We operate solar parks on banks and ditch sides, and our own maintenance workshop wants to build the mowers for them. We need a radio-controlled four-wheel-drive slope mower, so that nobody has to walk on the slope with a machine.

1. Quantity is 20 a year. Parts and outside work should cost no more than €6,500 per mower.
2. It must mow up, down and across slopes of 30° on wet grass, hold itself there when stopped, and turn round within a 1.5 m circle between panel rows.
3. It must cut at least 300 mm wide and leave the clippings finely chopped on the ground. The operator sets the cutting height by radio, anywhere from 25 to 220 mm.
4. It must travel at 2 km/h or more and mow for 2.5 h on a charge, reckoned at a mean draw of 300 W.
5. Our site chargers deliver 29.2 V and 5 A through a two-pin GX16 plug. A flat battery must be full again in 8 h.
6. Set for a 75 mm cut, it must pass under panel edges 400 mm above the ground. At any cutting height it must fit a van bay 1,250 mm long and 650 mm wide.
7. Two people lift it into the van, so 50 kg is the limit.
8. The plots hide stones and stumps. A stone strike must not wreck the cutting drive, and the travel drives must survive bumping into stumps.
9. The operator stands up to 20 m away, on any side. Loss of the radio link, a stop button on the machine, or removal of its cover must cut all drives and hold the mower on the slope, without relying on software.
10. It works in rain and dust, at up to 35 °C.
11. We are a sheet-metal and welding shop with two fitters. No moulds or press tools may be bought for this product, and precision machining goes to outside shops in small lots.

The designer's answer:

**What a 30° bank asks**

1. *Load cases.* I size at the full 50 kg. On 30° the weight pulls back with 50 × 9.81 × sin 30° = 245 N, or 6.6 N m per wheel at 107 mm radius. Each axle carries about 245 N on the level, and on rough ground one wheel may carry all of that.

2. *Steering.* Steered wheels need knuckles, and even with both axles turned 40° they would sweep a circle of about 2 m. Skid steering avoids both, but it loads the frames: opposed thrusts of 24 N m / 0.107 m = 224 N, 510 mm apart, make 114 N m about the vertical.

**Lifting a low machine by 200 mm**

3. *Lift the whole deck.* A blade sliding inside a fixed body needs 195 mm of travel under a 400 mm roof, and it leaves its guard behind. Four lifting legs need four actuators, which the price speaks against. I use one swinging arm per axle, the front one on the right and the rear one on the left, so that both can be long and their pivots near the middle do not crowd each other.

4. *Arm length.* Pivot to axle is 437 mm in front and 481 mm behind. Swings of 33° and 29° move the blade edge from 19 to 250 mm. Arms of 220 mm would need about 53° for the required travel alone.

5. *Lift force.* With the deck fully up, the rear arm carries 245 N × 0.428 m = 105 N m. Braked wheels scrubbing at 0.6 friction add 147 N × 0.326 m = 48 N m. A 3,000 N screw actuator on a crank lever of at least 73 mm gives about 210 N m after friction. Its screw is self-locking, so the height holds without power.

6. *Pivots.* Each arm is welded to a 25 mm shaft with a 12 mm bore, in two plastic bushes. In a spot turn, 114 N m about the vertical and 245 N × 0.167 m = 41 N m from the axle's load bend it with 121 N m. With the axle's whole load on the far wheel, 245 N and a thrust of 224 N at 0.422 m make 140 N m. Together with 210 N m of torsion that gives about 159 MPa in S355, without the keyway's notch and the welds' fatigue, which are still to be worked out. The bore takes both wheel cables of the axle.

**Driving the wheels without baring the motors to stumps**

7. *Motor place.* A 42 mm planetary gear motor gives 5.5 N m, less than the 6.6 needed, so it needs a further reduction. Placed on the axle line, the motors would also meet stumps first. I put them 92 mm from the axle on the deck's side, where two cross tubes of 25 and 22 mm shield them from outside.

8. *Gearcase.* A flat sealed train of 15, 31, 31 and 44 teeth, module 1, spans that distance. An open chain would collect grass. Rated wheel torque is 5.5 × 44/15 × 0.87 = 14 N m, with 24 N m at peak. Speed is 195 × 15/44 = 66 rpm, or 2.7 km/h. The pinion has its own two ball bearings, so the motor shaft brings torque only. The wheel runs on two bearings with centres 26 mm apart.

9. *Axle frames.* The end plates are 8 mm S355. Bent by the 114 N m of a spot turn, the section at the motor hole would see about 340 MPa. A level gusset therefore ties each arm's tail to the lower tube; the stress that remains is yet to be calculated. The upper 18 mm rails double as lifting handles.

10. *Wheels.* Rubber tyres slip on wet grass, and special ones need moulds. I weld each wheel from a laser-cut aluminium disc, a ring and twelve toothed bars. The price is that they mark soft turf.

**Cutting among stones**

11. *Blade drive.* A 600 W brushless motor turns a 350 mm blade directly at 3,000 rpm. The blade is clamped between friction washers and slips at 2 × 0.3 × 1,460 N × 22.6 mm = 20 N m, five times the motor's peak torque. It is cranked upward by 21 mm, so the clutch and its bolt stay above the cutting edge. A ring round the blade keeps the clippings in its path.

12. *Heat.* The motor's fan draws 8 l/s through two filter grilles and blows it out under the deck. An estimated 120 W of loss warms that air by about 13 K.

**A cover that carries nothing**

13. The 2 mm steel deck and its inner frame carry all loads. The hull is 1.5 mm aluminium to save mass. It lifts off over four tabs after six screws, because its notches for the pivots and the switch panel are open below.

**Power and stopping**

14. *Battery.* The chargers' 29.2 V suits eight lithium iron phosphate cells in series: 25.6 V × 30 Ah = 768 Wh.

15. *Stops.* The stop button, the cover switch and two pulse timers, one for the receiver and one for the processor, hold a relay. If any of them drops out, the contactor opens and the spring brakes close without firmware. Each brake holds 0.2 × 36 × 44/15 = 21 N m at the wheel.

16. *Radio.* A metal hull shades one aerial. One therefore stands at the rear and a second looks through a plastic nameplate in the nose.

**Making, at 20 a year**

- Deck, hull, plates, brackets and wheel parts: laser-cut, folded where needed, welded. Inside radii are one to about three times the thickness, and need no special tools.
- Cross tubes, arms and housings: sawn tube, with drain holes in the closed tubes.
- End plates: drilled and reamed after welding, so distortion does not move the drives. One 25 mm hole centres both motor and gearcase.
- Pivot housings: bored in one pass after the inner frame is welded.
- Gearcases, covers and hubs: machined from 6061 outside.
- Gears: hobbed and case-hardened outside, with standard module 1 cutters.
- Motors, actuators, battery, blade controller, bearings, seals and plugs: bought.

**Assembly and service**

1. Weld the deck, arms, wheels and hull, and coat all but the wheels; press in bushes and clinch nuts.
2. Thread the wheel cables through the arms, then fit the arm caps.
3. Slide in the arms, the rear one swung up 45°; fit keys, cranks and circlips.
4. Screw the motors to the end plates and plug them in. Fit the bench-built gearcases from outside.
5. Fit actuators, blade motor, bridge, electrics and battery.
6. Mount the wheels, test the stop circuit with the hull set on for the moment, then fit the blade.
7. Lower the hull and screw it on.

With its gearcase off and any cable ties on it cut, a motor unplugs at its inner end and comes out without its cable. Replacing a cable means taking off the arm's cap.

**Check against the brief**

- *Cost:* not costed; prices must be added up against €6,500 before release. Two lift actuators, standard gear motors, and folded and welded sheet serve it.
- *30° slope:* drive met, 6.6 N m needed against 14. Holding met, 21 N m per wheel. Sideways tipping on even ground needs a centre of mass above 255 / tan 30° = 442 mm; the battery's centre is at 384 mm with the deck fully up. A mass centred there would tip at arctan (255 / 384) = 33.6°, so a 32 mm stone under the uphill wheels would be enough. Before release the true centre of mass must be worked out and the mower must pass a tilt test with its uphill wheels on stones; if it tips, the wheels must stand further out, which loads the frames more. Lengthways the axles then stand 778 mm apart, so a centre midway would tip only above 389 / tan 30° = 674 mm; how far off midway it lies must be worked out too. Grip is to be tested.
- *Turning circle:* the diagonal is 1.26 m at its longest, so the size fits. I estimate up to 19 N m on the most loaded wheel, over the rating but under the peak, so it is for seconds only. To be tested on turf.
- *Cut:* met, 350 mm wide (300 asked), 19 to 250 mm high (25 to 220 asked). Chopping is to be tested.
- *Speed:* met, 2.7 km/h against 2.
- *Running time:* met on paper when new, 768 / 300 = 2.56 h against 2.5, with almost no reserve for an ageing battery: a 3% loss misses it. It needs a larger battery, unless the buyer asks 2.5 h of a new one only; that question is open.
- *Charging:* 30 Ah / 5 A = 6 h of the 8 h allowed, plus the final taper; to be tested.
- *Size:* met. 353 mm high at a 75 mm cut (limit 400), 562 mm wide (650), and 1,131 mm long at the lowest cut (1,250).
- *Mass:* about 42 kg by a tally by piece, under 50 kg; to be weighed.
- *Stones and stumps:* missed for the travel drives. The blade's clutch and the cross tubes outside the motors are provided, to be tested. The shock of a wheel striking a stump, on its gears, end plate and pivot shaft, must still be worked out. But at a high cut, a stump that passes under the deck can reach the motors from their open side. Each axle frame therefore needs a removable guard on that side before release, and the rear arm must be longer to make room for it, as the rear motors swing past the deck's edge with only 389 − 21 − 359 = 9 mm to spare; the guards' shape and fixing, and their clearance from the deck over the whole swing and from the front motors' cables, which lie on that side, are to be worked out, and they add mass. The model still lacks these guards and has the shorter rear arm.
- *Stops:* the hardware chain is met; the blade's run-down is to be timed. Radio at 20 m is to be tested.
- *Rain, dust, 35 °C:* to be tested.
- *Tooling:* met, with no moulds or press tools.

Other weak spots: all drives at peak draw 110 A through an 80 A fuse and a 100 A isolator and contactor, 54 A of it through a 40 A fuse. That may last only for seconds; the time limit must be worked out from their data and set in the controls. The rear arm joint is welded after bolting, so that axle frame cannot be unbolted.

design.py (build123d, millimetres) builds the pieces and their assembly, and ends with product, the parts list, where each made piece names the folder of its shop programs. Its other words: bodies: what moves as one, the first standing still; joins: how the copies of a body hold; joints: a tree, each at 0 in the pose drawn; flexible: thin and springy; loops: pins that close a linkage; couples: gears, screws, belts and cables; rolls: how it runs on the floor; cables: drawn only; order: each copy with the way it comes from, and how far; show: about six seconds of the product at work; along: threaded on before the wire is fixed; yearly: how many are made in a year; spec: the ratings, loads, sizes and flows of such a product; turn: leaves its place by turning; drives: what moves each axis; tools: tool points with their payload. Part 1 of 3:

FILE: design.py
"""Radio-controlled mulching mower with four driven cage wheels and two diagonally opposed lift arms."""
import math

from build123d import *

# The nose points to -y, so +x is the mower's left side.

# ---- Hull
HULL_HALF, HULL_T, HULL_R, HULL_FOOT, ROOF = 165, 1.5, 1.5, 117.4, 350
NOSE_FOOT, NOSE_TOP, ROOF_END, BACK_TOP = (-284, 127), (-54, ROOF), (270, ROOF), (320, 311)
HULL_LINE = [(NOSE_FOOT[0], HULL_FOOT), NOSE_FOOT, NOSE_TOP, ROOF_END, BACK_TOP, (BACK_TOP[0], HULL_FOOT)]
SIDE_OUT = HULL_HALF - 1  # the skin stands 1 proud of the sides
SIDE_IN = SIDE_OUT - HULL_T
FRONT_SCREW, SMALL_SCREW, REAR_SCREW = (-190, 159), (-215, 151), (241, 163)
ROOF_HOLES = [(-70, 145, 8), (-35, 95, 6), (15, 170, 6), (55, 120, 8)]  # for lamps and beacon
ROOF_SLOTS = [(97, -2), (117, 10)]
NAME_UP, NAME_SIZE, NAME_RIVET, NAME_T = 165, (228, 48), 119, 1.5
RADIO_WINDOW = (150, 34)  # the nose aerial looks out through it and the plastic nameplate
VENTS, VENT_HOLE, VENT_FRAME = [(-35, 246), (85, 246)], 92, 109  # cooling air comes in by two filter grilles in the rear wall
ROCKER_AT = (242, 323)
SEAL_STRIP, SEAL_GAP = (5, 3), 2.1  # foam behind the hull's three notches and under the box's lid, squeezed by 30 %

# ---- Switch panel: it stays on the deck, behind a notch in the hull's rear wall
PANEL_X, PANEL_Y, PANEL_W, PANEL_TOP, PANEL_LEG, PANEL_T = -128, BACK_TOP[0] - HULL_T - SEAL_GAP, 60, 309, 25, 2
NOTCH_W, NOTCH_TOP = 38, 303
AERIAL_Z, STOP_Z, ISOLATOR_Z, CHARGE_Z = 296, 268, 228, 192  # all above the rear motors at the lowest cut

# ---- Deck and inner frame
DECK_TOP, DECK_T, SKIRT, SKIRT_REAR = 116, 2, 48, 19
DECK_SIDE = [(174, -293), (220, -38), (220, 165), (170, 330)]
DECK_DRAINS, DECK_DRAIN = [(x, y) for x in (-140, 140) for y in (-268, 303)], 8  # under the hull and outside the baffle
BLADE_Y, BAFFLE_R, BAFFLE_T = 67, 187, 1.5
DOUBLER, DOUBLER_T, MOTOR_BOLTS, MOTOR_PILOT = 104, 6, 74, 50
AIR_IN, AIR_OUT, AIR_WEB = 31, 44, 10  # the blade motor's fan blows the hull's air down through four slots between these radii
STAND_HALF, STAND_T, STAND_Y, STAND_FRONT = SIDE_IN - SEAL_GAP, 2.5, 7, -58  # its flanges stand behind the notches in the hull's sides
TAB_OUT, TAB_T, TENON = SIDE_IN - 0.3, 3, 16  # each tab stands in a slot of the deck
FRONT_TAB_TOP = [(FRONT_SCREW[0] + 12, FRONT_SCREW[1] + 16), (SMALL_SCREW[0] - 11, SMALL_SCREW[1] + 10)]
REAR_TAB_TOP, REAR_TAB_FLARE = [(REAR_SCREW[0] + k * 13, REAR_SCREW[1] + 15) for k in (1, -1)], 5
TAB_EDGE, TAB_BEVEL = 0.6, 20  # their top edges are bevelled, and lead the hull's sides on
SPINE_X, SPINE_T, SPINE_HOLE = 84, 3, (-185, 134)
SENSOR_AT, SENSOR_TAB, SENSOR_TIP = (282, 138), TAB_OUT - 9, SIDE_IN - 1  # cover switch
LUG_Y, LUG_T, LUG_R, LUG_KNEE, LUG_LEG = -86, 4, 22, 196, 36

# ---- Arms and lift
PIVOT_Y, FRONT_PIVOT_Z, REAR_PIVOT_Z = -25, 191, 147
ARM_X, ARM_D, ARM_WALL, FRONT_ARM_SLOPE = 240, 32, 4, 6.7
FRONT_ARM, FRONT_ARM_NOSE, REAR_ARM, REAR_ARM_NOSE = 290, 25, 228, 49  # tube lengths each side of the pivot
KNUCKLE_T, CAP_T, CAP_DEPTH = 12, 2, 10
ARM_ENTRY, ARM_CABLE_HOLE = 16, FRONT_ARM - 16  # where the wheels' cables go into the arms
ARM_DRAIN_AT, KNUCKLE_DRAIN, KNUCKLE_DRAIN_AT = REAR_ARM - 12, 4, (0, ARM_WALL + 2 - ARM_D / 2)  # under the rear arm, and at the front arm's low end
GUSSET_ALONG, GUSSET_BACK, GUSSET_T, GUSSET_TOP = 70, {-1: 85, 1: 55}, 4, -24.5  # along the lower tube, and under the motor along each arm's tail
GUSSET_TIP = {-1: 5, 1: KNUCKLE_T + 6}  # the rear one laps the arm plate, with a land for its seam
ARM_PLATE_X, ARM_PLATE_FOOT, ARM_PLATE_TOP, ARM_PLATE_KNEE, ARM_PLATE_END = 216, 95, 143, 286, 350  # its inner face at the knuckle
ARM_PLATE_RAKE = 30  # its end leans back from the motor, so that its seam lies on the broad tail and not on the neck
SHAFT_D, SHAFT_COLLAR, SHAFT_BORE, SHAFT_MOUTH, SHAFT_IN, SHAFT_OUT = 25, 31, 12, 15, 24, 232  # its mouth is flared where the cables turn into the arm
HOUSING_D, HOUSING_IN, BUSH_OD, BUSH_L, BUSH_FLANGE = 35, 76, 28, 20, 1.5
BUNG_L, CABLE_PAIR = 8, 5.3  # a split bung shuts each shaft's bore round its two cables
HOUSING_WALL, SIDE_NOTCH = 4, HOUSING_D + 3
SHAFT_SHOULDER, SHAFT_NECK = HULL_HALF + BUSH_FLANGE + 0.3, 222
CRANK_R, CRANK_X, CRANK_HUB, CRANK_SEAT, CRANK_BOSS, FORK_GAP, FORK_T = 88, 51, 46.4, 38, 43, 20.6, 4
CLIP_X, CLIP_GROOVE, CRANK_KEY_AT = CRANK_X - CRANK_HUB / 2 - 1.3, 23.9, CRANK_X + 0.5  # groove DIN 471
ANCHOR_PIN, ANCHOR_TUBE, ANCHOR_D, ANCHOR_WALL, PIN_D, PIN_GROOVE = (-195, 178), (-218, 156), 22, 3, 10, 8
ACTUATOR_IN, FRONT_SET, REAR_SET = 155, 194, 169  # pin to pin: drawn in, and as it stands
FRONT_RANGE, REAR_RANGE = (-7, 25.8), (-6.3, 22.3)

# ---- Axle frames: u runs from the axle toward the deck, v upward
AXLE_Y, AXLE_Z, REAR_TILT = 454, 107, 8
FRAME_HALF, PLATE_T = 200, 8
MOTOR_TUBE, LOWER_TUBE, RAIL = 25, 22, 18
TUBE_WALL, DRAIN = 1.5, 3  # a closed tube has a vent and drain underneath
MOTOR_TUBE_AT, LOWER_AT, RAIL_AT, BOLT_AT = (56, 11), (58, -15), (77, 62), (139, -9)  # the two main tubes guard the motors, which lie behind them
TAIL_END, TAIL_TOP, TAIL_FOOT, TAIL_BLEND = 156, 14, -33, 32  # the blend into the rail's post widens the neck over the motor's hole
CABLE_HOLE, CABLE_BORE = 14, 11
PLUG_D, PLUG_L, PLUG_OUTLET, PLUG_BOOT = 20, 22, 14, 14  # the angled plug on each motor's end
CABLE_SIDE, TIES, TIE = {-1: FRONT_ARM_SLOPE, 1: 90 - REAR_TILT}, (80, 130), (4.8, 1.2)  # where both cables are tied to the motor next to the arm

# ---- Wheel drive: x runs from the axle to the motor, z outward from the end plate
MODULE, AXLE_TEETH, IDLER_TEETH, PINION_TEETH, PINION_SHIFT, BACKLASH = 1, 44, 31, 15, 0.2, 0.08
IDLER_XS = [MODULE * (AXLE_TEETH + k * IDLER_TEETH) / 2 for k in (1, 3)]
MOTOR_X = IDLER_XS[-1] + MODULE * ((IDLER_TEETH + PINION_TEETH) / 2 + PINION_SHIFT)
GEAR_LINE, GEAR_LOW, GEAR_HIGH = -1, 3.5, 11.5
CASE_H, CASE_FLOOR, CASE_R, CASE_TAIL_R, BOSS_D, BOSS_IN, BOSS_CHAMFER, BOSS_BORE = 12, 3, 26, 20, 36, 13, 3, 17.5
COVER_T, COVER_BOSS, COVER_BOSS_D, COVER_SINK = 7, 15, 35, 3
CASE_LUGS, LUG_BOSS = [(17, -26), (17, 26)], 6.5
CASE_ROUNDS = [(0, 0, CASE_R), (*CASE_LUGS[0], LUG_BOSS), (MOTOR_X, 0, CASE_TAIL_R), (*CASE_LUGS[1], LUG_BOSS)]
DRIVE_SCREWS = [*CASE_LUGS, (IDLER_XS[0], 0)]
POCKETS = [(0, 47), *((x, 35) for x in IDLER_XS), (MOTOR_X, 24)]
COVER_SCREWS, CASE_DOWEL, DOWEL_L = [(x, side * y) for x, y in ((8.5, 25.5), (51, 20), (86, 15.5)) for side in (-1, 1)], (107.5, 0), 14
BEARING_ID, BEARING_OD, BEARING_W, BEARING_RELIEF, SEAL_OD, SEAL_W = 17, 30, 7, 26, 25, 4  # ball bearing 6903, seal DIN 3760
INNER_BEARING, OUTER_BEARING, AXLE_COLLAR = -10.5, 15.5, 20  # m5 on the axle; the outer rings slide into H7 seats
COVER_SEAT = OUTER_BEARING - CASE_H + BEARING_W + 0.15  # so that the cover's screws don't load the bearings
BEARING_SEAT, AXLE_SEAT, DOWEL_PRESS = BEARING_OD + 0.01, BEARING_ID + 0.01, 0.02
PINION_ID, PINION_OD, PINION_W, PINION_RELIEF, PINION_COLLAR, PINION_STEP = 12, 21, 5, 18.5, 14, 0.75  # the pinion runs in two ball bearings 6801, which take the teeth's force
PINION_BEARINGS = [GEAR_LOW - PINION_STEP - PINION_W, GEAR_HIGH + PINION_STEP]
PINION_JOURNAL, PINION_SEAT, PINION_SINK = PINION_ID + 0.01, PINION_OD + 0.01, PINION_BEARINGS[1] - CASE_H + PINION_W + 0.15
PINION_PLAY = 0.1  # the motor's two flats slip into it, and bring torque only
MOTOR_D, MOTOR_L, MOTOR_PCD, MOTOR_CLOCK, MOTOR_SHAFT, MOTOR_FLATS, MOTOR_SHAFT_L = 42, 166, 35, 20, 8, 6, 22  # on the end plate's inner face
PILOT_D, PILOT_PLAY, MOTOR_SPIGOT, CASE_SPIGOT = 25, 0.03, 2, 5  # one reamed hole in the end plate centres both the motor and the gearcase
JOURNAL, JOURNAL_BUSH, JOURNAL_END, RUN = 10, 12, 14.8, 0.04
HEX, HEX_PLAY, HEX_BLANK, SEAT_FROM, AXLE_END = 14, 0.08, 16, 27.5, 44  # the wheel's seat
AXLE_BORE, AXLE_MOUTH = 6, 11

# ---- Wheel
DISC_AT, DISC_R, DISC_T, WHEEL_W, RING_IN, RING_T = 21, 98, 4, 52, 85, 6
GROUSERS, TEETH, GROUSER_T, GROUSER_FOOT, TIP_R = 12, 4, 4, 76, AXLE_Z
WINDOWS, WINDOW_FIRST, WINDOW_IN, WINDOW_OUT, WINDOW_W = 5, 51, 28, 66, 34
HUB_SPIGOT, HUB_D, HUB_NOSE, HUB_END, HUB_RECESS, HUB_EYE = 41, 44, 38, 47, 36, 12
LOCK_AT, LOCK_SEAT, LOCK_SLEEVE, LOCK_CLOCK = 37, 18, (10, 5), 15  # the lock screw goes through the hub into the axle, between two grousers
WHEEL_TURN = [165, 75, 255, 15]  # where each wheel's lock screw stands, from +y toward +z

# ---- Blade
BLADE_L, BLADE_W, BLADE_T, BLADE_Z, BLADE_RISE, BLADE_BEND_R = 350, 50, 3, 72, 21, 10
BLADE_FLAT, BLADE_KNEE, EDGE_FROM, EDGE_ANGLE = 42, 86, 95, 30
WING_FROM, WING_TO, WING_L, WING_ANGLE = 112, 166, 22, 30
CARRIER_Z, CARRIER_H, CARRIER_D, CARRIER_HUB, CARRIER_SPIGOT, BLADE_SHAFT = 97, 15, 60, 36, 30, 20
FRICTION_T, CLAMP_T, SPIGOT_FLATS, BLADE_SHAFT_END, BLADE_KEY_AT = 1, 4, 26, -6, 4.5
# The clutch slips at about 20 N m: two faces, friction 0.3, 1460 N at a radius of 22.6. The bolt seats on the carrier, and carries none of it
# Its springs lie in series, 1.8 from flat: plates and washers that are together 0.8 thinner or thicker give 1270 to 1570 N
SPRING, SPRINGS, SPRING_FITTED = (25.4, 50, 1.25), 3, 1.85  # disc springs DIN 2093 C 50, each 2.85 high when free
CLAMP_Z = -2 * FRICTION_T - BLADE_T - CLAMP_T
SPIGOT_END, SPRING_Z, SPRING_SEAT = CLAMP_Z + 1, CLAMP_Z - SPRINGS * SPRING_FITTED, (25, 32, 3)  # the seat's collar, flange and the flange's thickness

# ---- Battery and electrics
BATTERY, BATTERY_Y, TRAY_T, MAT_T, STRAP_Y, STRAP_W, STRAP_STUD = (180, 170, 170), 222, 1.2, 3, 235, 20, 112
BATTERY_Z = DECK_TOP + TRAY_T + MAT_T
STRAP_T, STRAP_R, PAD_T, PAD_SQUEEZE = 3, 5, 6, 2
STRAP_HALF, STRAP_FOOT, STRAP_TOP = BATTERY[0] / 2 + 4, STRAP_STUD + 11, TRAY_T + MAT_T + BATTERY[2] + PAD_T - PAD_SQUEEZE
STRAP_LINE = [(-STRAP_FOOT, 0), (-STRAP_HALF, 0), (-STRAP_HALF, STRAP_TOP), (STRAP_HALF, STRAP_TOP), (STRAP_HALF, 0), (STRAP_FOOT, 0)]
BRIDGE_HALF, BRIDGE_L, BRIDGE_TOP, BRIDGE_T, BRIDGE_STUDS = 60, 110, 234, 2, (74, 42)
BRIDGE_NOTCH, RESISTOR_AT, RESISTOR_HOLES = (7, 12), (130, -145), 104  # the notch clears the cranks and the rods' eyes
STUDS = ([(x * BRIDGE_STUDS[0], BLADE_Y + y * BRIDGE_STUDS[1]) for x in (-1, 1) for y in (-1, 1)] + [(x * STRAP_STUD, STRAP_Y) for x in (-1, 1)]
         + [(RESISTOR_AT[0], RESISTOR_AT[1] + y * RESISTOR_HOLES / 2) for y in (-1, 1)])
BUFFER_H, BUFFERS = 15, [(x, y) for x in (-42, 42) for y in (-40, 40)]
BOX, BOX_T, BOX_Z, LID_LIP, LID_PLAY = (230, 116, 67.5), 1.5, BRIDGE_TOP + BUFFER_H, 10, 3
ENTRY_Z, ENTRY_D, LIFT_ENTRY, LEAD, WHEEL_LEAD = 46, 20, 92, 4, 5.2
FRONT_WAYS = [(x * 3.5, z * 3.5) for x in (-1, 1) for z in (-1, 1)]  # each cable has a tight hole of its own in the grommet
SIDE_WAYS = [(5.5 * math.cos(math.radians(a)), 5.5 * math.sin(math.radians(a))) for a in range(0, 360, 72)]
BOARD, BOARD_T, STANDOFF_H = (216, 102), 1.6, 8
BOARD_HOLES = [(x, y) for x in (-103, 0, 103) for y in (-46, 46)]
PILLARS, PILLAR_H = [(x, y) for x, y in BOARD_HOLES if x], 60
LID_Z = STANDOFF_H + BOARD_T + PILLAR_H  # the pillars stop the lid on its gasket
SOCKETS = {"wheel": [(-18, -14), (-54, -14), (54, -14), (18, -14)], "lift": [(-LIFT_ENTRY, -20), (LIFT_ENTRY, -20)], "power": [(-72, 2)]}
# Each circuit has a plug of its own kind, which fits no other socket: its place on the board, and its size
SIGNALS = {"contactor": ((-72, 18), (11, 5, 17)), "stop": ((-72, 34), (8, 7, 17)), "blade": ((74, -4), (13.4, 5.2, 10)), "receiver": ((74, 10), (8.4, 4, 8)),
           "cover": ((74, 24), (5, 7, 17)), "on-off": ((74, 38), (7, 8, 17)), "resistor": ((74, -18), (5, 9.6, 22))}
PLUG_H, POWER_PLUG_H, POWER_PITCH, VH_PITCH, MOTOR_LEAD_Z = 17, 20, 7.2, 3.96, 139
CONTACTOR_AT, FUSE_AT, SMALL_FUSE_AT, CONTROLLER_AT = (-24, 185), (28, 185), (0, 135.5), (0, 185)  # y and z on the bridge's legs
CONTACTOR_HOLES, FUSE_HOLES, CONTROLLER_HOLES = 56, 56, 92

# ---- Standard parts
CRANK_KEY, BLADE_KEY, KEY_PLAY = (8, 45), (6, 18), 0.05  # DIN 6885: width and length; the crank's keyway is D10, and slides on by hand
KEY_HIGH, IN_SHAFT, IN_HUB = {6: 6, 8: 7}, {6: 3.5, 8: 4}, {6: 2.8, 8: 3.3}  # their heights, and the depths of their keyways
CLINCH_HOLE = {3: 4.2, 4: 5.4, 5: 6.4}
RIVET_D = 3.2  # body diameter
RIVET_GRIP = HULL_T + NAME_T  # skin and nameplate
RIVET_HEAD = 6.7  # head diameter
RIVET_RIM = 0.45  # thickness of the head's rim, over the sheet
RIVET_CROWN = 1.3  # height of the head over the sheet
RIVET_SINK = 0.0  # depth of the 120 degree countersink, 0 for a dome head
RIVET_BULB = 4.6  # diameter of the set blind end
RIVET_MANDREL = 2  # mandrel diameter

LOW = (Align.CENTER, Align.CENTER, Align.MIN)
HIGH = (Align.CENTER, Align.CENTER, Align.MAX)
X, Y, Z = Vector(1, 0, 0), Vector(0, 1, 0), Vector(0, 0, 1)


# ---- Outlines that several pieces share

def polar(r, angle):
    return Vector(r * math.cos(math.radians(angle)), r * math.sin(math.radians(angle)))


def rounded(corners):
    """A face through corners (x, y) or (x, y, radius)."""
    points, ends, edges = [Vector(c[0], c[1]) for c in corners], [], []
    for k, (p, corner) in enumerate(zip(points, corners)):
        r = corner[2] if len(corner) > 2 else 0
        a, b = (points[k - 1] - p).normalized(), (points[(k + 1) % len(points)] - p).normalized()
        half = math.radians(a.get_angle(b)) / 2
        ends.append((p + a * (r / math.tan(half)), p + (a + b).normalized() * (r / math.sin(half) - r), p + b * (r / math.tan(half))) if r else (p, None, p))
    for (start, middle, end), after in zip(ends, ends[1:] + ends[:1]):
        if middle is not None:
            edges.append(Edge.make_three_point_arc(start, middle, end))
        edges.append(Edge.make_line(end, after[0]))
    face = Face(Wire(edges))
    return face if face.normal_at().Z > 0 else -face


def beside(line, t):
    """The line that runs t to the left of an open line."""
    points = [Vector(*p) for p in line]
    normals = [Z.cross(b - a).normalized() for a, b in zip(points, points[1:])]
    return [tuple(p + (m + n) * (t / (1 + m.dot(n))))[:2] for p, m, n in zip(points, normals[:1] + normals, normals + normals[-1:])]


def strip(line, t, r):
    """The section of bent sheet: t thick to the left of the line, with inside radius r."""
    points = [Vector(*p) for p in line]
    left = [(b - a).cross(c - b).Z > 0 for a, b, c in zip(points, points[1:], points[2:])]
    near, far = [0, *(r + t * k for k in left), 0], [0, *(r + t * (not k) for k in left), 0]
    return rounded([(*p, q) for p, q in zip(line, near)] + [(*p, q) for p, q in zip(beside(line, t), far)][::-1])


def wrapped(circles):
    """The face that a band encloses round circles (x, y, r), listed anticlockwise."""
    angles, edges = [], []
    for (x0, y0, r0), (x1, y1, r1) in zip(circles, circles[1:] + circles[:1]):
        angles.append(math.degrees(math.atan2(y1 - y0, x1 - x0) - math.acos((r0 - r1) / math.hypot(x1 - x0, y1 - y0))))
    for k, (x, y, r) in enumerate(circles):
        centre, after, start = Vector(x, y), circles[(k + 1) % len(circles)], angles[k - 1]
        sweep = (angles[k] - start) % 360
        edges.append(Edge.make_three_point_arc(*(centre + polar(r, start + sweep * f) for f in (0, 0.5, 1))))
        edges.append(Edge.make_line(centre + polar(r, angles[k]), Vector(*after[:2]) + polar(after[2], angles[k])))
    return Face(Wire(edges))


def gear(teeth, shift=0):
    """Involute spur gear, 20 degrees, with a tooth on +x."""
    pitch = MODULE * teeth / 2
    base, tip, root = pitch * math.cos(math.radians(20)), pitch + (1 + shift) * MODULE, pitch - (1.25 - shift) * MODULE
    involute = lambda r: math.degrees(math.sqrt(max(r * r / base ** 2 - 1, 0)) - math.acos(min(base / r, 1)))
    half = lambda r: math.degrees(((math.pi + 4 * shift * math.tan(math.radians(20))) * MODULE - BACKLASH) / 4 / pitch) + involute(pitch) - involute(r)
    radii, edges = (root, root + 0.65 * MODULE, root + 1.45 * MODULE, tip), []
    for k in range(teeth):
        a, b = 360 * k / teeth, 360 * (k + 1) / teeth
        edges.append(Edge.make_spline([polar(r, a - half(r)) for r in radii]))
        edges.append(Edge.make_three_point_arc(polar(tip, a - half(tip)), polar(tip, a), polar(tip, a + half(tip))))
        edges.append(Edge.make_spline([polar(r, a + half(r)) for r in radii[::-1]]))
        edges.append(Edge.make_three_point_arc(polar(root, a + half(root)), polar(root, (a + b) / 2), polar(root, b - half(root))))
    return Face(Wire(edges))


def turned(profile):
    """The half section of a turned piece, from points (diameter, z)."""
    return Plane.XZ * rounded([(d / 2, z) for d, z in profile])


def pan(corners, heights, t, r):
    """A plate on z = 0 with a flange folded up at each edge; corners anticlockwise, with the flanges' height at each."""
    inner = [Vector(*p) for p in beside(corners[-1:] + corners + corners[:1], r + t)[1:-1]]
    ways = [(b - a).normalized() for a, b in zip(inner, inner[1:] + inner[:1])]
    reach = [(r + t / 2) * math.tan(math.radians(a.get_angle(b)) / 2) - t / 2 for a, b in zip(ways[-1:] + ways, ways)]
    with BuildPart() as part:
        extrude(rounded([tuple(p)[:2] for p in inner]), amount=t)
        for k, way in enumerate(ways):
            after = (k + 1) % len(inner)
            length, out = (inner[after] - inner[k]).length, way.cross(Z)
            with BuildSketch(Plane(inner[k] + way * 0.5, x_dir=out, z_dir=-way)):
                with Locations((0, r + t)):
                    Circle(r + t)
                    Circle(r, mode=Mode.SUBTRACT)
                Rectangle(r + t, r + t, align=Align.MIN, mode=Mode.INTERSECT)
            extrude(amount=1 - length)
            a, b = (-0.5 if reach[k] < 0.5 else reach[k] - 0.3), (-0.5 if reach[after] < 0.5 else reach[after] - 0.3)
            foot = [(0.5, r + t), (length - 0.5, r + t)]
            right = [(length - 0.5, r + 2 * t), (length + b, r + 2 * t)] * (b > 0) + [(length + b, heights[after])]
            left = [(-a, heights[k])] + [(-a, r + 2 * t), (0.5, r + 2 * t)] * (a > 0)
            with BuildSketch(Plane(inner[k] + out * r, x_dir=way, z_dir=out)):
                add(rounded(foot + right + left))
            extrude(amount=t)
    return part.part


def key_seat(d, size, z):
    """The floor of a keyway in the +x side of a shaft along z."""
    return Plane((d / 2 - IN_SHAFT[size[0]], 0, z), x_dir=Z, z_dir=X)


def hub_keyway(d, size, play=0):
    """The keyway in the +x side of a bore, to cut with."""
    return Solid.make_box(d / 2 + IN_HUB[size[0]], size[0] + play, 200, Plane((0, -(size[0] + play) / 2, -100)))


def air_slots(outer):
    """The four ways of the blade motor's cooling air."""
    with BuildSketch() as slots:
        Circle(outer)
        Circle(AIR_IN, mode=Mode.SUBTRACT)
        with PolarLocations(0, 2, 45, 180):
            Rectangle(3 * outer, AIR_WEB, mode=Mode.SUBTRACT)
        fillet(slots.vertices(), 3)
    return slots.sketch


def tube(d, wall, start, end):
    with BuildPart() as part:
        with BuildSketch(Plane.XY.offset(start)):
            Circle(d / 2)
            Circle(d / 2 - wall, mode=Mode.SUBTRACT)
        extrude(amount=end - start)
    return part.part


def washer(bore, d, t):
    return tube(d, (d - bore) / 2, 0, t)


def across(y, z, d, length):
    """A cylinder along x, to cut with."""
    return Solid.make_cylinder(d / 2, length, Plane((-length / 2, y, z), z_dir=X))


def flatted(d, flats):
    """A circle with two flats, which face along y."""
    with BuildSketch() as section:
        Circle(d / 2)
        Rectangle(2 * d, flats, mode=Mode.INTERSECT)
    return section.sketch


def nose_plane():
    """On the outside of the nose, at the middle of the nameplate."""
    up = Vector(0, NOSE_TOP[0] - NOSE_FOOT[0], NOSE_TOP[1] - NOSE_FOOT[1]).normalized()
    return Plane(Vector(0, *NOSE_FOOT) + up * NAME_UP, x_dir=X, z_dir=X.cross(up))


# ---- Hull

def make_hull_skin():
    with BuildPart() as part:
        with BuildSketch(Plane.YZ):
            add(strip(HULL_LINE[::-1], HULL_T, HULL_R))
        extrude(amount=HULL_HALF, both=True)
        with BuildSketch(Plane.XY.offset(ROOF)):
            for x, y, d in ROOF_HOLES:
                with Locations((x, y)):
                    Circle(d / 2)
            with Locations(*ROOF_SLOTS):
                SlotOverall(16, 4)
        extrude(amount=-HULL_T, mode=Mode.SUBTRACT)
        with BuildSketch(nose_plane()):
            with GridLocations(2 * NAME_RIVET, 0, 2, 1):
                Circle(1.65)
            RectangleRounded(*RADIO_WINDOW, 4)
        extrude(amount=-HULL_T, mode=Mode.SUBTRACT)
        with BuildSketch(Plane.XZ.offset(-BACK_TOP[0])):
            with Locations((PANEL_X, NOTCH_TOP / 2)):  # drops over the switch panel's fittings
                SlotOverall(NOTCH_TOP, NOTCH_W, rotation=90)
            with Locations(*VENTS):
                RectangleRounded(VENT_HOLE, VENT_HOLE, 2)
        extrude(amount=HULL_T, mode=Mode.SUBTRACT)
    return part.part


def hull_side(pivot_z):
    """The outline of a side, with the notch that drops over the pivot housing."""
    line = beside(HULL_LINE[::-1], HULL_T)
    with BuildSketch() as side:
        add(rounded([line[0], *((*p, HULL_R) for p in line[1:-1]), line[-1]]))
        with Locations((PIVOT_Y, pivot_z - 50)):
            SlotCenterToCenter(100, SIDE_NOTCH, rotation=90, mode=Mode.SUBTRACT)
        with Locations(FRONT_SCREW, REAR_SCREW):
            Circle(3.5, mode=Mode.SUBTRACT)  # 2 over the screws, for the welding's scatter and the gasket's squeeze
        with Locations(SMALL_SCREW):
            Circle(3, mode=Mode.SUBTRACT)
    return side.sketch


def make_left_side():
    with BuildPart() as part:
        extrude(hull_side(REAR_PIVOT_Z), amount=HULL_T)
        with Locations(ROCKER_AT):
            Box(19.2, 12.9, 10, mode=Mode.SUBTRACT)  # cut-out of a 21 x 15 rocker switch
    return part.part


def make_right_side():
    with BuildPart() as part:
        extrude(hull_side(FRONT_PIVOT_Z), amount=HULL_T)
    return part.part


def make_nameplate():
    with BuildPart() as part:
        with BuildSketch():
            RectangleRounded(*NAME_SIZE, 1.5)
            SlotCenterToCenter(2 * NAME_RIVET, 11)
            with GridLocations(2 * NAME_RIVET, 0, 2, 1):
                Circle(2, mode=Mode.SUBTRACT)  # the plastic grows more than the hull when warm
        extrude(amount=NAME_T)
    return part.part


# ---- Deck weldment

def make_deck():
    """Built as it lies on the brake, top face down."""
    corners = DECK_SIDE + [(-x, y) for x, y in DECK_SIDE[::-1]]
    with BuildPart() as part:
        add(pan(corners, [SKIRT] * 3 + [SKIRT_REAR] * 2 + [SKIRT] * 3, DECK_T, DECK_T))
        with Locations((0, BLADE_Y)):
            Hole(AIR_OUT)
            with GridLocations(MOTOR_BOLTS, MOTOR_BOLTS, 2, 2):
                Hole(4)
        with Locations(*[(-x, y) for x, y in STUDS]):
            Hole(3.15)  # weld screws
        with Locations(*DECK_DRAINS):
            Hole(DECK_DRAIN / 2)
        with Locations(*[(side * (TAB_OUT - TAB_T / 2), (a[0] + b[0]) / 2) for side in (-1, 1) for a, b in (FRONT_TAB_TOP, REAR_TAB_TOP)]):
            Box(TAB_T + 0.3, TENON + 0.3, 10, mode=Mode.SUBTRACT)
    return part.part


def make_baffle():  # mulching ring
    return tube(2 * (BAFFLE_R + BAFFLE_T), BAFFLE_T, 0, SKIRT - DECK_T)


def make_doubler():
    with BuildPart() as part:
        with BuildSketch():
            RectangleRounded(DOUBLER, DOUBLER, 10)
            Circle(MOTOR_PILOT / 2 + 0.15, mode=Mode.SUBTRACT)
            add(air_slots(AIR_OUT), mode=Mode.SUBTRACT)
        extrude(amount=DOUBLER_T)
        with GridLocations(MOTOR_BOLTS, MOTOR_BOLTS, 2, 2):
            Hole(3)  # M6
    return part.part


def make_pivot_stand():
    left, right = REAR_PIVOT_Z + 28, FRONT_PIVOT_Z + 28
    with BuildPart() as part:
        with BuildSketch(Plane.XY.offset(DECK_TOP)):
            add(strip([(STAND_HALF, STAND_FRONT), (STAND_HALF, STAND_Y + STAND_T), (-STAND_HALF, STAND_Y + STAND_T), (-STAND_HALF, STAND_FRONT)], STAND_T, STAND_T))
        extrude(amount=right - DECK_TOP)
        with BuildSketch(Plane.XZ):
            add(rounded([(-55, right + 5), (-55, right), (-10, left, 10), (200, left), (200, right + 5)]))
        extrude(amount=80, both=True, mode=Mode.SUBTRACT)
        with BuildSketch(Plane.XZ):
            with Locations((-121, 167)):
                RectangleRounded(44, 72, 12)
            with Locations((-2, 145)):
                SlotOverall(140, 30)
        extrude(amount=10, both=True, mode=Mode.SUBTRACT)
        with Locations(Location((STAND_HALF, PIVOT_Y, REAR_PIVOT_Z), (0, 90, 0)), Location((-STAND_HALF, PIVOT_Y, FRONT_PIVOT_Z), (0, 90, 0))):
            Cylinder(HOUSING_D / 2 + 0.15, 10, mode=Mode.SUBTRACT)
    return part.part


def make_spine():
    y, z = ANCHOR_TUBE
    with BuildPart() as part:
        with BuildSketch():
            add(rounded([(y - 24, DECK_TOP), (STAND_Y, DECK_TOP), (STAND_Y, FRONT_PIVOT_Z + 27, 3), (PIVOT_Y - 26, FRONT_PIVOT_Z + 27, 18), (PIVOT_Y - 45, 152, 30),
                         (y + 42, 152, 20), (y + 14, z + 18, 12), (y - 17, z + 18, 15)]))
            with Locations((PIVOT_Y, FRONT_PIVOT_Z), (PIVOT_Y, REAR_PIVOT_Z)):
                Circle(HOUSING_D / 2 + 0.15, mode=Mode.SUBTRACT)
            with Locations(ANCHOR_TUBE):
                Circle(ANCHOR_D / 2 + 0.15, mode=Mode.SUBTRACT)
            with Locations(SPINE_HOLE):
                Circle(CABLE_HOLE / 2, mode=Mode.SUBTRACT)
        extrude(amount=SPINE_T / 2, both=True)
    return part.part


def make_pivot_housing():  # one bore takes both bushes
    with BuildPart() as part:
        revolve(turned([(HOUSING_D, HOUSING_IN), (HOUSING_D, HULL_HALF), (BUSH_OD + 1, HULL_HALF), (BUSH_OD, HULL_HALF - 0.5), (BUSH_OD, HOUSING_IN + 0.5), (BUSH_OD + 1, HOUSING_IN)]), Axis.Z)
    return part.part


def make_anchor_tube():
    return tube(ANCHOR_D, ANCHOR_WALL, -SPINE_X - SPINE_T - 4, SPINE_X + SPINE_T + 4)


def make_anchor_ear():
    pin = (ANCHOR_PIN[0] - ANCHOR_TUBE[0], ANCHOR_PIN[1] - ANCHOR_TUBE[1])
    with BuildPart() as part:
        with BuildSketch():
            add(wrapped([(0, 0, ANCHOR_D / 2 + 5), (*pin, 11)]))
            Circle(ANCHOR_D / 2 + 0.15, mode=Mode.SUBTRACT)
            with Locations(pin):
                Circle(PIN_D / 2 + 0.15, mode=Mode.SUBTRACT)
        extrude(amount=FORK_T / 2, both=True)
    return part.part


def make_arm_lug():
    """Guards the end of the rear arm and takes a tie-down hook. The origin is the knee of its front face, on the deck."""
    x, z, knee = ARM_X - LUG_KNEE, REAR_PIVOT_Z - DECK_TOP - 1, 29
    leg = Plane((0, 0, 0), x_dir=polar(1, 45), z_dir=polar(1, -45))
    with BuildPart() as part:
        with BuildSketch():
            add(strip([tuple(polar(LUG_LEG, 225))[:2], (0, 0), (x + LUG_R, 0)], LUG_T, LUG_T))
        extrude(amount=knee)
        with BuildSketch(leg):
            Polygon((-3, knee), (-LUG_LEG, knee), (-LUG_LEG, 7), align=None)
        extrude(amount=-LUG_T, mode=Mode.SUBTRACT)
        with Locations((3, 0, 0)):
            Box(80, 20, 80, align=(Align.MIN, Align.CENTER, Align.MIN), mode=Mode.SUBTRACT)
        with BuildSketch(Plane.XZ):
            add(wrapped([(x - 12, 3, 3), (x, z, LUG_R), (4, knee - 1, 1), (4, 1, 1)]))
            with Locations((3, 0)):
                Rectangle(5, knee, align=Align.MIN)
            with Locations((x, z)):
                Circle(5, mode=Mode.SUBTRACT)
        extrude(amount=-LUG_T)
    return part.part


def tab_outline(top, flare):
    """top: the ends of its top edge; flare: how much wider it is on each side at the deck."""
    with BuildSketch() as outline:
        add(rounded([(top[1][0] - flare, DECK_TOP), (top[0][0] + flare, DECK_TOP), *((*p, 8) for p in top)]))
        with Locations(((top[0][0] + top[1][0]) / 2, DECK_TOP)):
            Rectangle(TENON, 2 * DECK_T)
    return outline.sketch


def hull_tab(top, flare):
    a, b = (Vector(*p) for p in top)
    way, run = (b - a).normalized(), TAB_T / math.tan(math.radians(TAB_BEVEL))
    with BuildPart() as part:
        extrude(tab_outline(top, flare), amount=TAB_T / 2, both=True)
        with BuildSketch(Plane(a, x_dir=Z.cross(way), z_dir=way)):
            for side in (-1, 1):
                add(rounded([(0, side * TAB_EDGE / 2), (run, side * (TAB_EDGE / 2 + TAB_T)), (0, side * (TAB_EDGE / 2 + TAB_T))]))
        extrude(amount=80, both=True, mode=Mode.SUBTRACT)
    return part.part


def make_front_tab():
    with BuildPart() as part:
        add(hull_tab(FRONT_TAB_TOP, 0))
        with Locations(FRONT_SCREW):
            Hole(CLINCH_HOLE[5] / 2)
        with Locations(SMALL_SCREW):
            Hole(CLINCH_HOLE[4] / 2)
    return part.part


def make_rear_tab():
    with BuildPart() as part:
        add(hull_tab(REAR_TAB_TOP, REAR_TAB_FLARE))
        with Locations(REAR_SCREW):
            Hole(CLINCH_HOLE[5] / 2)
    return part.part


def make_switch_tab():
    y, z = SENSOR_AT
    with BuildPart() as part:
        with BuildSketch():
            add(rounded([(y - 15, DECK_TOP), (y + 15, DECK_TOP), (y + 15, z + 15, 10), (y - 15, z + 15, 10)]))
            with Locations(SENSOR_AT):
                Circle(6.25, mode=Mode.SUBTRACT)
        extrude(amount=TAB_T / 2, both=True)
    return part.part


def make_switch_panel():
    x = PANEL_W / 2
    with BuildPart() as part:
        with BuildSketch(Plane.XY.offset(DECK_TOP)):
            add(strip([(x, -PANEL_LEG), (x, 0), (-x, 0), (-x, -PANEL_LEG)], PANEL_T, PANEL_T))
        extrude(amount=PANEL_TOP - DECK_TOP)
        with BuildSketch(Plane.XZ):
            for z, d in ((AERIAL_Z, 6.5), (STOP_Z, 22.3), (CHARGE_Z, 16.2), (ISOLATOR_Z, 22.3)):  # SMA bulkhead, IEC 60947-5-1 button, GX16 socket, isolator
                with Locations((0, z)):
                    Circle(d / 2)
        extrude(amount=PANEL_T, mode=Mode.SUBTRACT)
    return part.part


def make_battery_tray():
    x, y = BATTERY[0] / 2 + 3, BATTERY[1] / 2 + 3
    with BuildPart() as part:
        add(pan([(x, -y), (x, y), (-x, y), (-x, -y)], [18] * 4, TRAY_T, TRAY_T))
        Box(2 * x - 50, 2 * y - 50, 10, mode=Mode.SUBTRACT)
    return part.part


def make_battery_mat():
    with BuildPart() as part:
        with BuildSketch():
            RectangleRounded(BATTERY[0] - 2, BATTERY[1] - 2, 6)
            RectangleRounded(BATTERY[0] - 44, BATTERY[1] - 44, 6, mode=Mode.SUBTRACT)
        extrude(amount=MAT_T)
    return part.part


def make_battery_strap():
    with BuildPart() as part:
        with BuildSketch(Plane.XZ):
            add(strip(STRAP_LINE, STRAP_T, STRAP_R))
        extrude(amount=STRAP_W / 2, both=True)
        with GridLocations(2 * STRAP_STUD, 0, 2, 1):
            Hole(4)
    return part.part


# ---- Axle frames and arms

def motor_screws():
    """Where a wheel motor's four screws lie on the end plate."""
    return [tuple(polar(MOTOR_X, GEAR_LINE) + polar(MOTOR_PCD / 2, MOTOR_CLOCK + 90 * k))[:2] for k in range(4)]


def make_end_plate():
    """At the arm's end of an axle frame; its outer face is the lower one."""
    u, v = RAIL_AT
    with BuildPart() as part:
        with BuildSketch():
            add(rounded([(-13, 19, 2), (-13, 38, 9), (44, 35, 26), (u - 11, v + 13, 10), (u + 13, v + 13, 12), (92, TAIL_TOP, TAIL_BLEND), (TAIL_END, TAIL_TOP, 20), (TAIL_END, TAIL_FOOT, 20),
                         (80, TAIL_FOOT, 30), (25, -43, 5), (1, -21, 2), (1, 0), (-5, 12)]))
            Circle(BOSS_D / 2 + 0.15, mode=Mode.SUBTRACT)
            with Locations(polar(MOTOR_X, GEAR_LINE)):
                Circle(PILOT_D / 2, mode=Mode.SUBTRACT)
            with Locations(Rot(0, 0, GEAR_LINE)):
                with Locations(*DRIVE_SCREWS):
                    Circle(2.75, mode=Mode.SUBTRACT)
            with Locations(BOLT_AT):
                Circle(4.25, mode=Mode.SUBTRACT)
        extrude(amount=PLATE_T / 2, both=True)
        with Locations(*[Location((x, y, -PLATE_T / 2), (180, 0, 0)) for x, y in motor_screws()]):
            CounterSinkHole(2.25, 4.6, PLATE_T, 90)
    return part.part


def make_free_end_plate():
    """At the other end, countersunk from the other face."""
    with BuildPart() as part:
        add(make_end_plate())
        mirror(about=Plane.XY, mode=Mode.REPLACE)
    return part.part


def side_hole(z, d, way=X):
    """A cylinder from a tube's axis out through one wall."""
    return Solid.make_cylinder(d / 2, 30, Plane((0, 0, z), z_dir=way))


def gusset(end):
    """Between the lower tube and the tail that carries an arm."""
    with BuildPart() as part:
        with BuildSketch():
            add(rounded([(6, 0), (GUSSET_ALONG, 0), (GUSSET_ALONG, 5), (GUSSET_TIP[end], GUSSET_BACK[end]), (0, GUSSET_BACK[end]), (0, 6)]))
        extrude(amount=-GUSSET_T)
    return part.part


def make_gusset():
    return gusset(-1)


def make_rear_gusset():
    return gusset(1)


def drained_tube(d):
    with BuildPart() as part:
        add(tube(d, TUBE_WALL, -FRAME_HALF, FRAME_HALF))
        add(side_hole(0, DRAIN), mode=Mode.SUBTRACT)
    return part.part


def make_motor_tube():
    return drained_tube(MOTOR_TUBE)


def make_lower_tube():
    return drained_tube(LOWER_TUBE)


def make_rail():
    return drained_tube(RAIL)


def make_front_arm_tube():
    """z runs from the pivot toward the axle, x toward the hull."""
    with BuildPart() as part:
        add(tube(ARM_D, ARM_WALL, -FRONT_ARM_NOSE, FRONT_ARM))
        add([side_hole(0, SHAFT_D), side_hole(ARM_CABLE_HOLE, ARM_ENTRY, -Y)], mode=Mode.SUBTRACT)
    return part.part


def make_rear_arm_tube():
    with BuildPart() as part:
        add(tube(ARM_D, ARM_WALL, -REAR_ARM_NOSE, REAR_ARM))
        add([side_hole(0, SHAFT_D), side_hole(ARM_DRAIN_AT, DRAIN, -Y)], mode=Mode.SUBTRACT)
    return part.part


def make_front_knuckle():  # ties the arm to the end plate's tail, 27 clear of the wheel's teeth
    x, r, leg, top, foot = ARM_X - FRAME_HALF - PLATE_T, ARM_D / 2 + 2, 9, -40, -75
    with BuildPart() as part:
        with BuildSketch():
            Circle(r)
            add(rounded([(-r, 0), (-r, foot, 30), (x, foot), (x, top), (leg, top, 12), (leg, 0)]))
            with Locations(KNUCKLE_DRAIN_AT):
                Circle(KNUCKLE_DRAIN / 2, mode=Mode.SUBTRACT)
        extrude(amount=KNUCKLE_T)
    return part.part


def make_rear_knuckle():
    """A disc on the arm's end, with a leg that takes the whole height of the arm plate."""
    x, foot = ARM_X - ARM_PLATE_X + 1, ARM_PLATE_FOOT - REAR_PIVOT_Z - 1
    with BuildPart() as part:
        with BuildSketch():
            add(wrapped([(0, 0, LUG_R), (x - 3, -9, 3), (x - 3, 2, 3)]))
            add(rounded([(-4, -14), (x - KNUCKLE_T - 4, foot, 1), (x, foot, 1), (x, -9)]))
            Circle(ARM_ENTRY / 2, mode=Mode.SUBTRACT)
        extrude(amount=KNUCKLE_T)
    return part.part


def make_arm_plate():
    """From the rear knuckle, round the deck's corner, to the inside of the end plate, where it is bolted and then welded round its lap.
    Its square end meets the knuckle at a slant: that V is welded full, with a fillet behind it."""
    inner, motor = FRAME_HALF - KNUCKLE_T, Vector(*tuple(on_motor(1, 0))[1:])
    with BuildPart() as part:
        with BuildSketch(Plane.XY.offset(ARM_PLATE_FOOT)):
            add(strip([(inner, ARM_PLATE_END), (inner, ARM_PLATE_KNEE), (ARM_PLATE_X, PIVOT_Y + REAR_ARM + KNUCKLE_T)], KNUCKLE_T, 3 * KNUCKLE_T))
        extrude(amount=ARM_PLATE_TOP - ARM_PLATE_FOOT)
        with BuildSketch(Plane.YZ.offset(inner)):  # its end reaches under the motor to the gusset, and is open above
            SlotCenterPoint(motor + polar(MOTOR_D, 90 + ARM_PLATE_RAKE), motor, MOTOR_D + 3)
        extrude(amount=KNUCKLE_T, mode=Mode.SUBTRACT)
        fillet(part.edges().filter_by(Axis.X).group_by(Axis.Y)[-1], 2)
        fillet(part.edges().filter_by(Axis.X).sort_by(Axis.Z)[-1], 8)  # the wheels' cables run over this corner
        add(across(*tuple(on_frame(1, 0, *BOLT_AT))[1:], 8, 600), mode=Mode.SUBTRACT)  # M8
    return part.part


def make_pivot_shaft():  # z is the distance from the mower's middle
    d, bore, spigot = SHAFT_D - 0.06, SHAFT_BORE, SHAFT_D - 0.1
    with BuildPart() as part:
        revolve(turned([(bore + 1, SHAFT_IN), (d - 1, SHAFT_IN), (d, SHAFT_IN + 0.5), (d, CLIP_X), (CLIP_GROOVE, CLIP_X), (CLIP_GROOVE, CLIP_X + 1.3), (d, CLIP_X + 1.3),
                        (d, SHAFT_SHOULDER), (SHAFT_COLLAR, SHAFT_SHOULDER), (SHAFT_COLLAR, SHAFT_NECK - 3), (spigot, SHAFT_NECK), (spigot, SHAFT_OUT - 0.5), (spigot - 1, SHAFT_OUT),
                        (SHAFT_MOUTH, SHAFT_OUT), (bore, SHAFT_OUT - (SHAFT_MOUTH - bore) / 2), (bore, SHAFT_IN + 0.5)]), Axis.Z)
        with BuildSketch(key_seat(SHAFT_D, CRANK_KEY, CRANK_KEY_AT)):
            SlotOverall(*CRANK_KEY[::-1])
        extrude(amount=5, mode=Mode.SUBTRACT)
    return part.part


def make_crank_hub():
    half, gap = CRANK_HUB / 2, FORK_GAP / 2
    with BuildPart() as part:
        revolve(turned([(SHAFT_D + 1, -half), (CRANK_SEAT - 1, -half), (CRANK_SEAT, 0.5 - half), (CRANK_SEAT, -gap), (CRANK_BOSS, -gap), (CRANK_BOSS, gap), (CRANK_SEAT, gap),
                        (CRANK_SEAT, half - 0.5), (CRANK_SEAT - 1, half), (SHAFT_D + 1, half), (SHAFT_D, half - 0.5), (SHAFT_D, 0.5 - half)]), Axis.Z)
        add(hub_keyway(SHAFT_D, CRANK_KEY, KEY_PLAY), mode=Mode.SUBTRACT)
        add(side_hole(0, 6), mode=Mode.SUBTRACT)  # M6
    return part.part


def make_crank_plate():
    with BuildPart() as part:
        with BuildSketch():
            add(wrapped([(0, 0, 24), (CRANK_R, 0, 11)]))
            Circle(CRANK_SEAT / 2 + 0.1, mode=Mode.SUBTRACT)
            with Locations((CRANK_R, 0)):
                Circle(PIN_D / 2 + 0.15, mode=Mode.SUBTRACT)
        extrude(amount=FORK_T / 2, both=True)
    return part.part

# ---- Wheel drive

def make_gearcase():
    seat, spigot = INNER_BEARING, PILOT_D - PILOT_PLAY
    with BuildPart() as part:
        extrude(wrapped(CASE_ROUNDS), amount=CASE_H)
        revolve(turned([(0, 0), (0, -BOSS_IN), (BOSS_D - 2 * BOSS_CHAMFER, -BOSS_IN), (BOSS_D, BOSS_CHAMFER - BOSS_IN), (BOSS_D, 0)]), Axis.Z)
        with BuildSketch(Plane.XY.offset(CASE_FLOOR)):
            for x, d in POCKETS:
                with Locations((x, 0)):
                    Circle(d / 2)
        extrude(amount=CASE_H, mode=Mode.SUBTRACT)
        revolve(turned([(0, -BOSS_IN), (BOSS_BORE, -BOSS_IN), (BOSS_BORE, seat - 0.5), (BEARING_RELIEF, seat - 0.5), (BEARING_RELIEF, seat), (BEARING_SEAT, seat), (BEARING_SEAT, CASE_FLOOR - 0.3),
                        (BEARING_OD + 0.6, CASE_FLOOR), (0, CASE_FLOOR)]), Axis.Z, mode=Mode.SUBTRACT)
        with Locations((MOTOR_X, 0)):
            add(solid_of([(0, 0), (0, -CASE_SPIGOT), (spigot - 1, -CASE_SPIGOT), (spigot, 0.5 - CASE_SPIGOT), (spigot, 0)]))
            add(solid_of([(0, -CASE_SPIGOT), (PINION_RELIEF, -CASE_SPIGOT), (PINION_RELIEF, PINION_BEARINGS[0]), (PINION_SEAT, PINION_BEARINGS[0]), (PINION_SEAT, CASE_FLOOR - 0.3),
                          (PINION_OD + 0.6, CASE_FLOOR), (0, CASE_FLOOR)]), mode=Mode.SUBTRACT)
        with Locations(*[(x, 0) for x in IDLER_XS]):
            Hole(JOURNAL / 2)
        with Locations(*CASE_LUGS):
            Hole(2.5)  # M5
        with Locations(*COVER_SCREWS):
            Hole(1.5)  # M3
        with Locations(CASE_DOWEL):
            Hole((3 - DOWEL_PRESS) / 2)
    return part.part


def make_gear_cover():
    with BuildPart() as part:
        extrude(wrapped(CASE_ROUNDS), amount=COVER_T)
        revolve(turned([(0, COVER_T), (COVER_BOSS_D, COVER_T), (COVER_BOSS_D, COVER_BOSS - 1), (COVER_BOSS_D - 2, COVER_BOSS), (0, COVER_BOSS)]), Axis.Z)
        revolve(turned([(0, 0), (BEARING_OD + 0.6, 0), (BEARING_SEAT, 0.3), (BEARING_SEAT, COVER_SEAT), (SEAL_OD, COVER_SEAT),
                        (SEAL_OD, COVER_BOSS - 0.3), (SEAL_OD + 0.6, COVER_BOSS), (0, COVER_BOSS)]), Axis.Z, mode=Mode.SUBTRACT)
        with Locations(*[(x, 0) for x in IDLER_XS]):
            Cylinder(JOURNAL / 2, COVER_SINK, align=LOW, mode=Mode.SUBTRACT)
        with Locations((MOTOR_X, 0)):
            add(solid_of([(0, 0), (PINION_OD + 0.6, 0), (PINION_SEAT, 0.3), (PINION_SEAT, PINION_SINK), (PINION_RELIEF, PINION_SINK), (PINION_RELIEF, PINION_SINK + 0.3), (0, PINION_SINK + 0.3)]),
                mode=Mode.SUBTRACT)
        with Locations(*[(x, y, COVER_T) for x, y in COVER_SCREWS]):
            CounterSinkHole(1.7, 3.4, COVER_T, 90)
        with Locations(CASE_DOWEL):
            Hole(3.03 / 2)  # slides on the dowel
    return part.part


def axle_blank():
    """The half section of the axle, without its gear and hexagon."""
    d, low = AXLE_SEAT, INNER_BEARING + BEARING_W
    return [(AXLE_MOUTH, -BOSS_IN), (d - 1, -BOSS_IN), (d, 0.5 - BOSS_IN), (d, low), (AXLE_COLLAR, low), (AXLE_COLLAR, GEAR_LOW - 1), (AXLE_COLLAR + 2, GEAR_LOW), (AXLE_COLLAR + 2, GEAR_HIGH),
            (AXLE_COLLAR, GEAR_HIGH + 1), (AXLE_COLLAR, OUTER_BEARING), (d, OUTER_BEARING), (d, SEAT_FROM - 0.3), (d - 0.6, SEAT_FROM), (HEX_BLANK, SEAT_FROM), (HEX_BLANK, AXLE_END - 1.5),
            (HEX_BLANK - 3, AXLE_END), (AXLE_BORE + 4, AXLE_END), (AXLE_BORE, AXLE_END - 2), (AXLE_BORE, 15.5 - BOSS_IN), (AXLE_MOUTH, 14 - BOSS_IN)]


def hexagon(flats):
    """With a flat toward +x."""
    return rounded([tuple(polar(flats / math.sqrt(3), a))[:2] for a in range(30, 360, 60)])


def make_axle():
    with BuildPart() as part:
        revolve(turned(axle_blank()), Axis.Z)
        with BuildSketch(Plane.XY.offset(GEAR_LOW)):
            add(gear(AXLE_TEETH))
            Circle(8, mode=Mode.SUBTRACT)
        extrude(amount=GEAR_HIGH - GEAR_LOW)
        with BuildSketch(Plane.XY.offset(SEAT_FROM)):
            Circle(BEARING_ID / 2)
            add(hexagon(HEX - HEX_PLAY), mode=Mode.SUBTRACT)
        extrude(amount=AXLE_END - SEAT_FROM, mode=Mode.SUBTRACT)
        add(side_hole(LOCK_AT, 5), mode=Mode.SUBTRACT)  # M5
    return part.part


def make_idler():
    with BuildPart() as part:
        with BuildSketch(Plane.XY.offset(GEAR_LOW)):
            add(gear(IDLER_TEETH))
        extrude(amount=GEAR_HIGH - GEAR_LOW)
        with Locations((0, 0, GEAR_HIGH)):
            CounterSinkHole(JOURNAL_BUSH / 2, JOURNAL_BUSH / 2 + 0.4, 10, 90)
    return part.part


def make_idler_pin():  # pressed into the case's floor
    tight, free = JOURNAL + 0.03, JOURNAL - RUN
    with BuildPart() as part:
        revolve(turned([(5, 0), (tight - 0.8, 0), (tight, 0.4), (tight, CASE_FLOOR), (free, CASE_FLOOR + 0.2), (free, JOURNAL_END - 0.4), (free - 0.8, JOURNAL_END), (5, JOURNAL_END)]), Axis.Z)  # M5 through
    return part.part


def pinion_blank(tips):
    """The half section of the pinion, before it is broached and hobbed."""
    d, low, high = PINION_JOURNAL, PINION_BEARINGS[0], PINION_BEARINGS[1] + PINION_W
    return [(MOTOR_SHAFT + 1, low), (d - 0.6, low), (d, low + 0.3), (d, low + PINION_W), (PINION_COLLAR, low + PINION_W), (PINION_COLLAR, GEAR_LOW), (tips, GEAR_LOW), (tips, GEAR_HIGH),
            (PINION_COLLAR, GEAR_HIGH), (PINION_COLLAR, high - PINION_W), (d, high - PINION_W), (d, high - 0.3), (d - 0.6, high), (MOTOR_FLATS, high), (MOTOR_FLATS, low + 1.5)]


def make_pinion():
    with BuildPart() as part:
        revolve(turned(pinion_blank(PINION_OD)), Axis.Z)
        with BuildSketch(Plane.XY.offset(GEAR_LOW - PINION_STEP)):
            Circle(PINION_OD)
            add(gear(PINION_TEETH, PINION_SHIFT), mode=Mode.SUBTRACT)
        extrude(amount=GEAR_HIGH - GEAR_LOW + 2 * PINION_STEP, mode=Mode.SUBTRACT)
        extrude(flatted(MOTOR_SHAFT + PINION_PLAY, MOTOR_FLATS + PINION_PLAY), amount=30, both=True, mode=Mode.SUBTRACT)
    return part.part


# ---- Wheel

def hub_blank():
    """The half section of the hub, before it is broached."""
    face, ring = DISC_AT + DISC_T, HUB_END + 1
    return [(HUB_RECESS, DISC_AT), (HUB_SPIGOT - 1, DISC_AT), (HUB_SPIGOT, DISC_AT + 0.5), (HUB_SPIGOT, face), (HUB_D, face), (HUB_D, face + 6), (HUB_NOSE, HUB_END - 2), (HUB_NOSE - 4, HUB_END),
            (19, HUB_END), (17, ring), (HUB_EYE + 1, ring), (HUB_EYE, ring - 0.5), (HUB_EYE, HUB_END - 0.5), (HEX + 0.2, HUB_END - 0.5), (HEX + 0.2, SEAT_FROM + 1.2), (HEX + 2.6, SEAT_FROM), (HUB_RECESS, SEAT_FROM)]


def make_hub():
    with BuildPart() as part:
        revolve(turned(hub_blank()), Axis.Z)
        with BuildSketch(Plane.XY.offset(SEAT_FROM)):
            add(hexagon(HEX))
        extrude(amount=AXLE_END + 0.5 - SEAT_FROM, mode=Mode.SUBTRACT)
        add(side_hole(LOCK_AT, 5.2), mode=Mode.SUBTRACT)
        add(Pos(LOCK_SEAT, 0) * side_hole(LOCK_AT, LOCK_SLEEVE[0] + 1), mode=Mode.SUBTRACT)
    return part.part


def make_wheel_disc():
    with BuildPart() as part:
        with BuildSketch():
            Circle(DISC_R)
            Circle(HUB_SPIGOT / 2 + 0.1, mode=Mode.SUBTRACT)
            with PolarLocations(GROUSER_FOOT, GROUSERS):
                Rectangle(30, GROUSER_T + 0.2, align=(Align.MIN, Align.CENTER), mode=Mode.SUBTRACT)
            with PolarLocations(0, WINDOWS, WINDOW_FIRST):
                add(rounded([(WINDOW_IN, 0, 1), (WINDOW_OUT, -WINDOW_W / 2, 1), (WINDOW_OUT, WINDOW_W / 2, 1)]), mode=Mode.SUBTRACT)
        extrude(amount=DISC_T)
    return part.part


def make_wheel_ring():
    return washer(2 * RING_IN, 2 * DISC_R, RING_T)


def make_grouser():
    """x runs along the axle from the disc's inner face, y is the radius."""
    length = WHEEL_W - RING_T
    pitch, root = length / TEETH, DISC_R - 1
    saw = [p for k in range(TEETH, 0, -1) for p in (((k - 0.52) * pitch, TIP_R), ((k - 0.6) * pitch, TIP_R), ((k - 1) * pitch, root))]
    with BuildPart() as part:
        with BuildSketch():
            add(rounded([(0, GROUSER_FOOT), (DISC_T + 8, GROUSER_FOOT, 10), (length, RING_IN + 1), (length, root), *saw]))
        extrude(amount=GROUSER_T / 2, both=True)
    return part.part


# ---- Blade

def make_blade():
    half, side = BLADE_L / 2, BLADE_W / 2
    wing = strip([(side, 0), (side + 7, 0), tuple(Vector(side + 7, 0) + polar(WING_L - 4, WING_ANGLE))[:2]], BLADE_T, BLADE_BEND_R)
    bevel = rounded([(-side, 0), (-side + 4 / math.tan(math.radians(EDGE_ANGLE)), 4), (-side, 4)])
    with BuildPart() as part:
        with BuildSketch(Plane.XZ):
            add(strip([(-half, 0), (-BLADE_KNEE, 0), (-BLADE_FLAT, BLADE_RISE), (BLADE_FLAT, BLADE_RISE), (BLADE_KNEE, 0), (half, 0)], BLADE_T, BLADE_BEND_R))
        extrude(amount=side, both=True)
        for way in (1, -1):
            extrude(Plane((way * WING_FROM, 0, 0), x_dir=Y * way, z_dir=X * way) * wing, amount=WING_TO - WING_FROM)  # lifts the clippings to be cut again
            extrude(Plane((way * EDGE_FROM, 0, 0), x_dir=Y * way, z_dir=X * way) * bevel, amount=half, mode=Mode.SUBTRACT)
        Hole(CARRIER_SPIGOT / 2 + 0.15, 40)
    return part.part


def carrier_blank():
    low, bore = SPIGOT_END, BLADE_SHAFT
    return [(bore, low), (CARRIER_SPIGOT - 1, low), (CARRIER_SPIGOT, low + 0.5), (CARRIER_SPIGOT, 0), (CARRIER_D, 0), (CARRIER_D, 4), (CARRIER_HUB, 6), (CARRIER_HUB, CARRIER_H - 1),
            (CARRIER_HUB - 2, CARRIER_H), (bore + 1, CARRIER_H), (bore, CARRIER_H - 0.5)]


def make_blade_carrier():
    with BuildPart() as part:
        revolve(turned(carrier_blank()), Axis.Z)
        add(hub_keyway(BLADE_SHAFT, BLADE_KEY), mode=Mode.SUBTRACT)
        with BuildSketch(Plane.XY.offset(-FRICTION_T - BLADE_T)):  # two flats turn the blade washer
            Circle(CARRIER_SPIGOT)
            Rectangle(2 * CARRIER_SPIGOT, SPIGOT_FLATS, mode=Mode.SUBTRACT)
        extrude(amount=-10, mode=Mode.SUBTRACT)
    return part.part


def make_blade_washer():
    with BuildPart() as part:
        with BuildSketch():
            Circle(CARRIER_D / 2)
            add(flatted(CARRIER_SPIGOT + 0.3, SPIGOT_FLATS + 0.3), mode=Mode.SUBTRACT)
            with PolarLocations(CARRIER_D / 2, 2):  # a hook spanner DIN 1810 holds the spindle here
                Rectangle(6, 7, mode=Mode.SUBTRACT)
        extrude(amount=CLAMP_T)
    return part.part


def make_spring_seat():
    """z = 0 is the face that the disc spring stands on."""
    (collar, flange, t), top = SPRING_SEAT, SPIGOT_END - SPRING_Z
    with BuildPart() as part:
        revolve(turned([(10.5, -t), (flange - 1, -t), (flange, 0.5 - t), (flange, 0), (collar, 0), (collar, top - 0.3), (collar - 0.6, top), (10.5, top)]), Axis.Z)
    return part.part
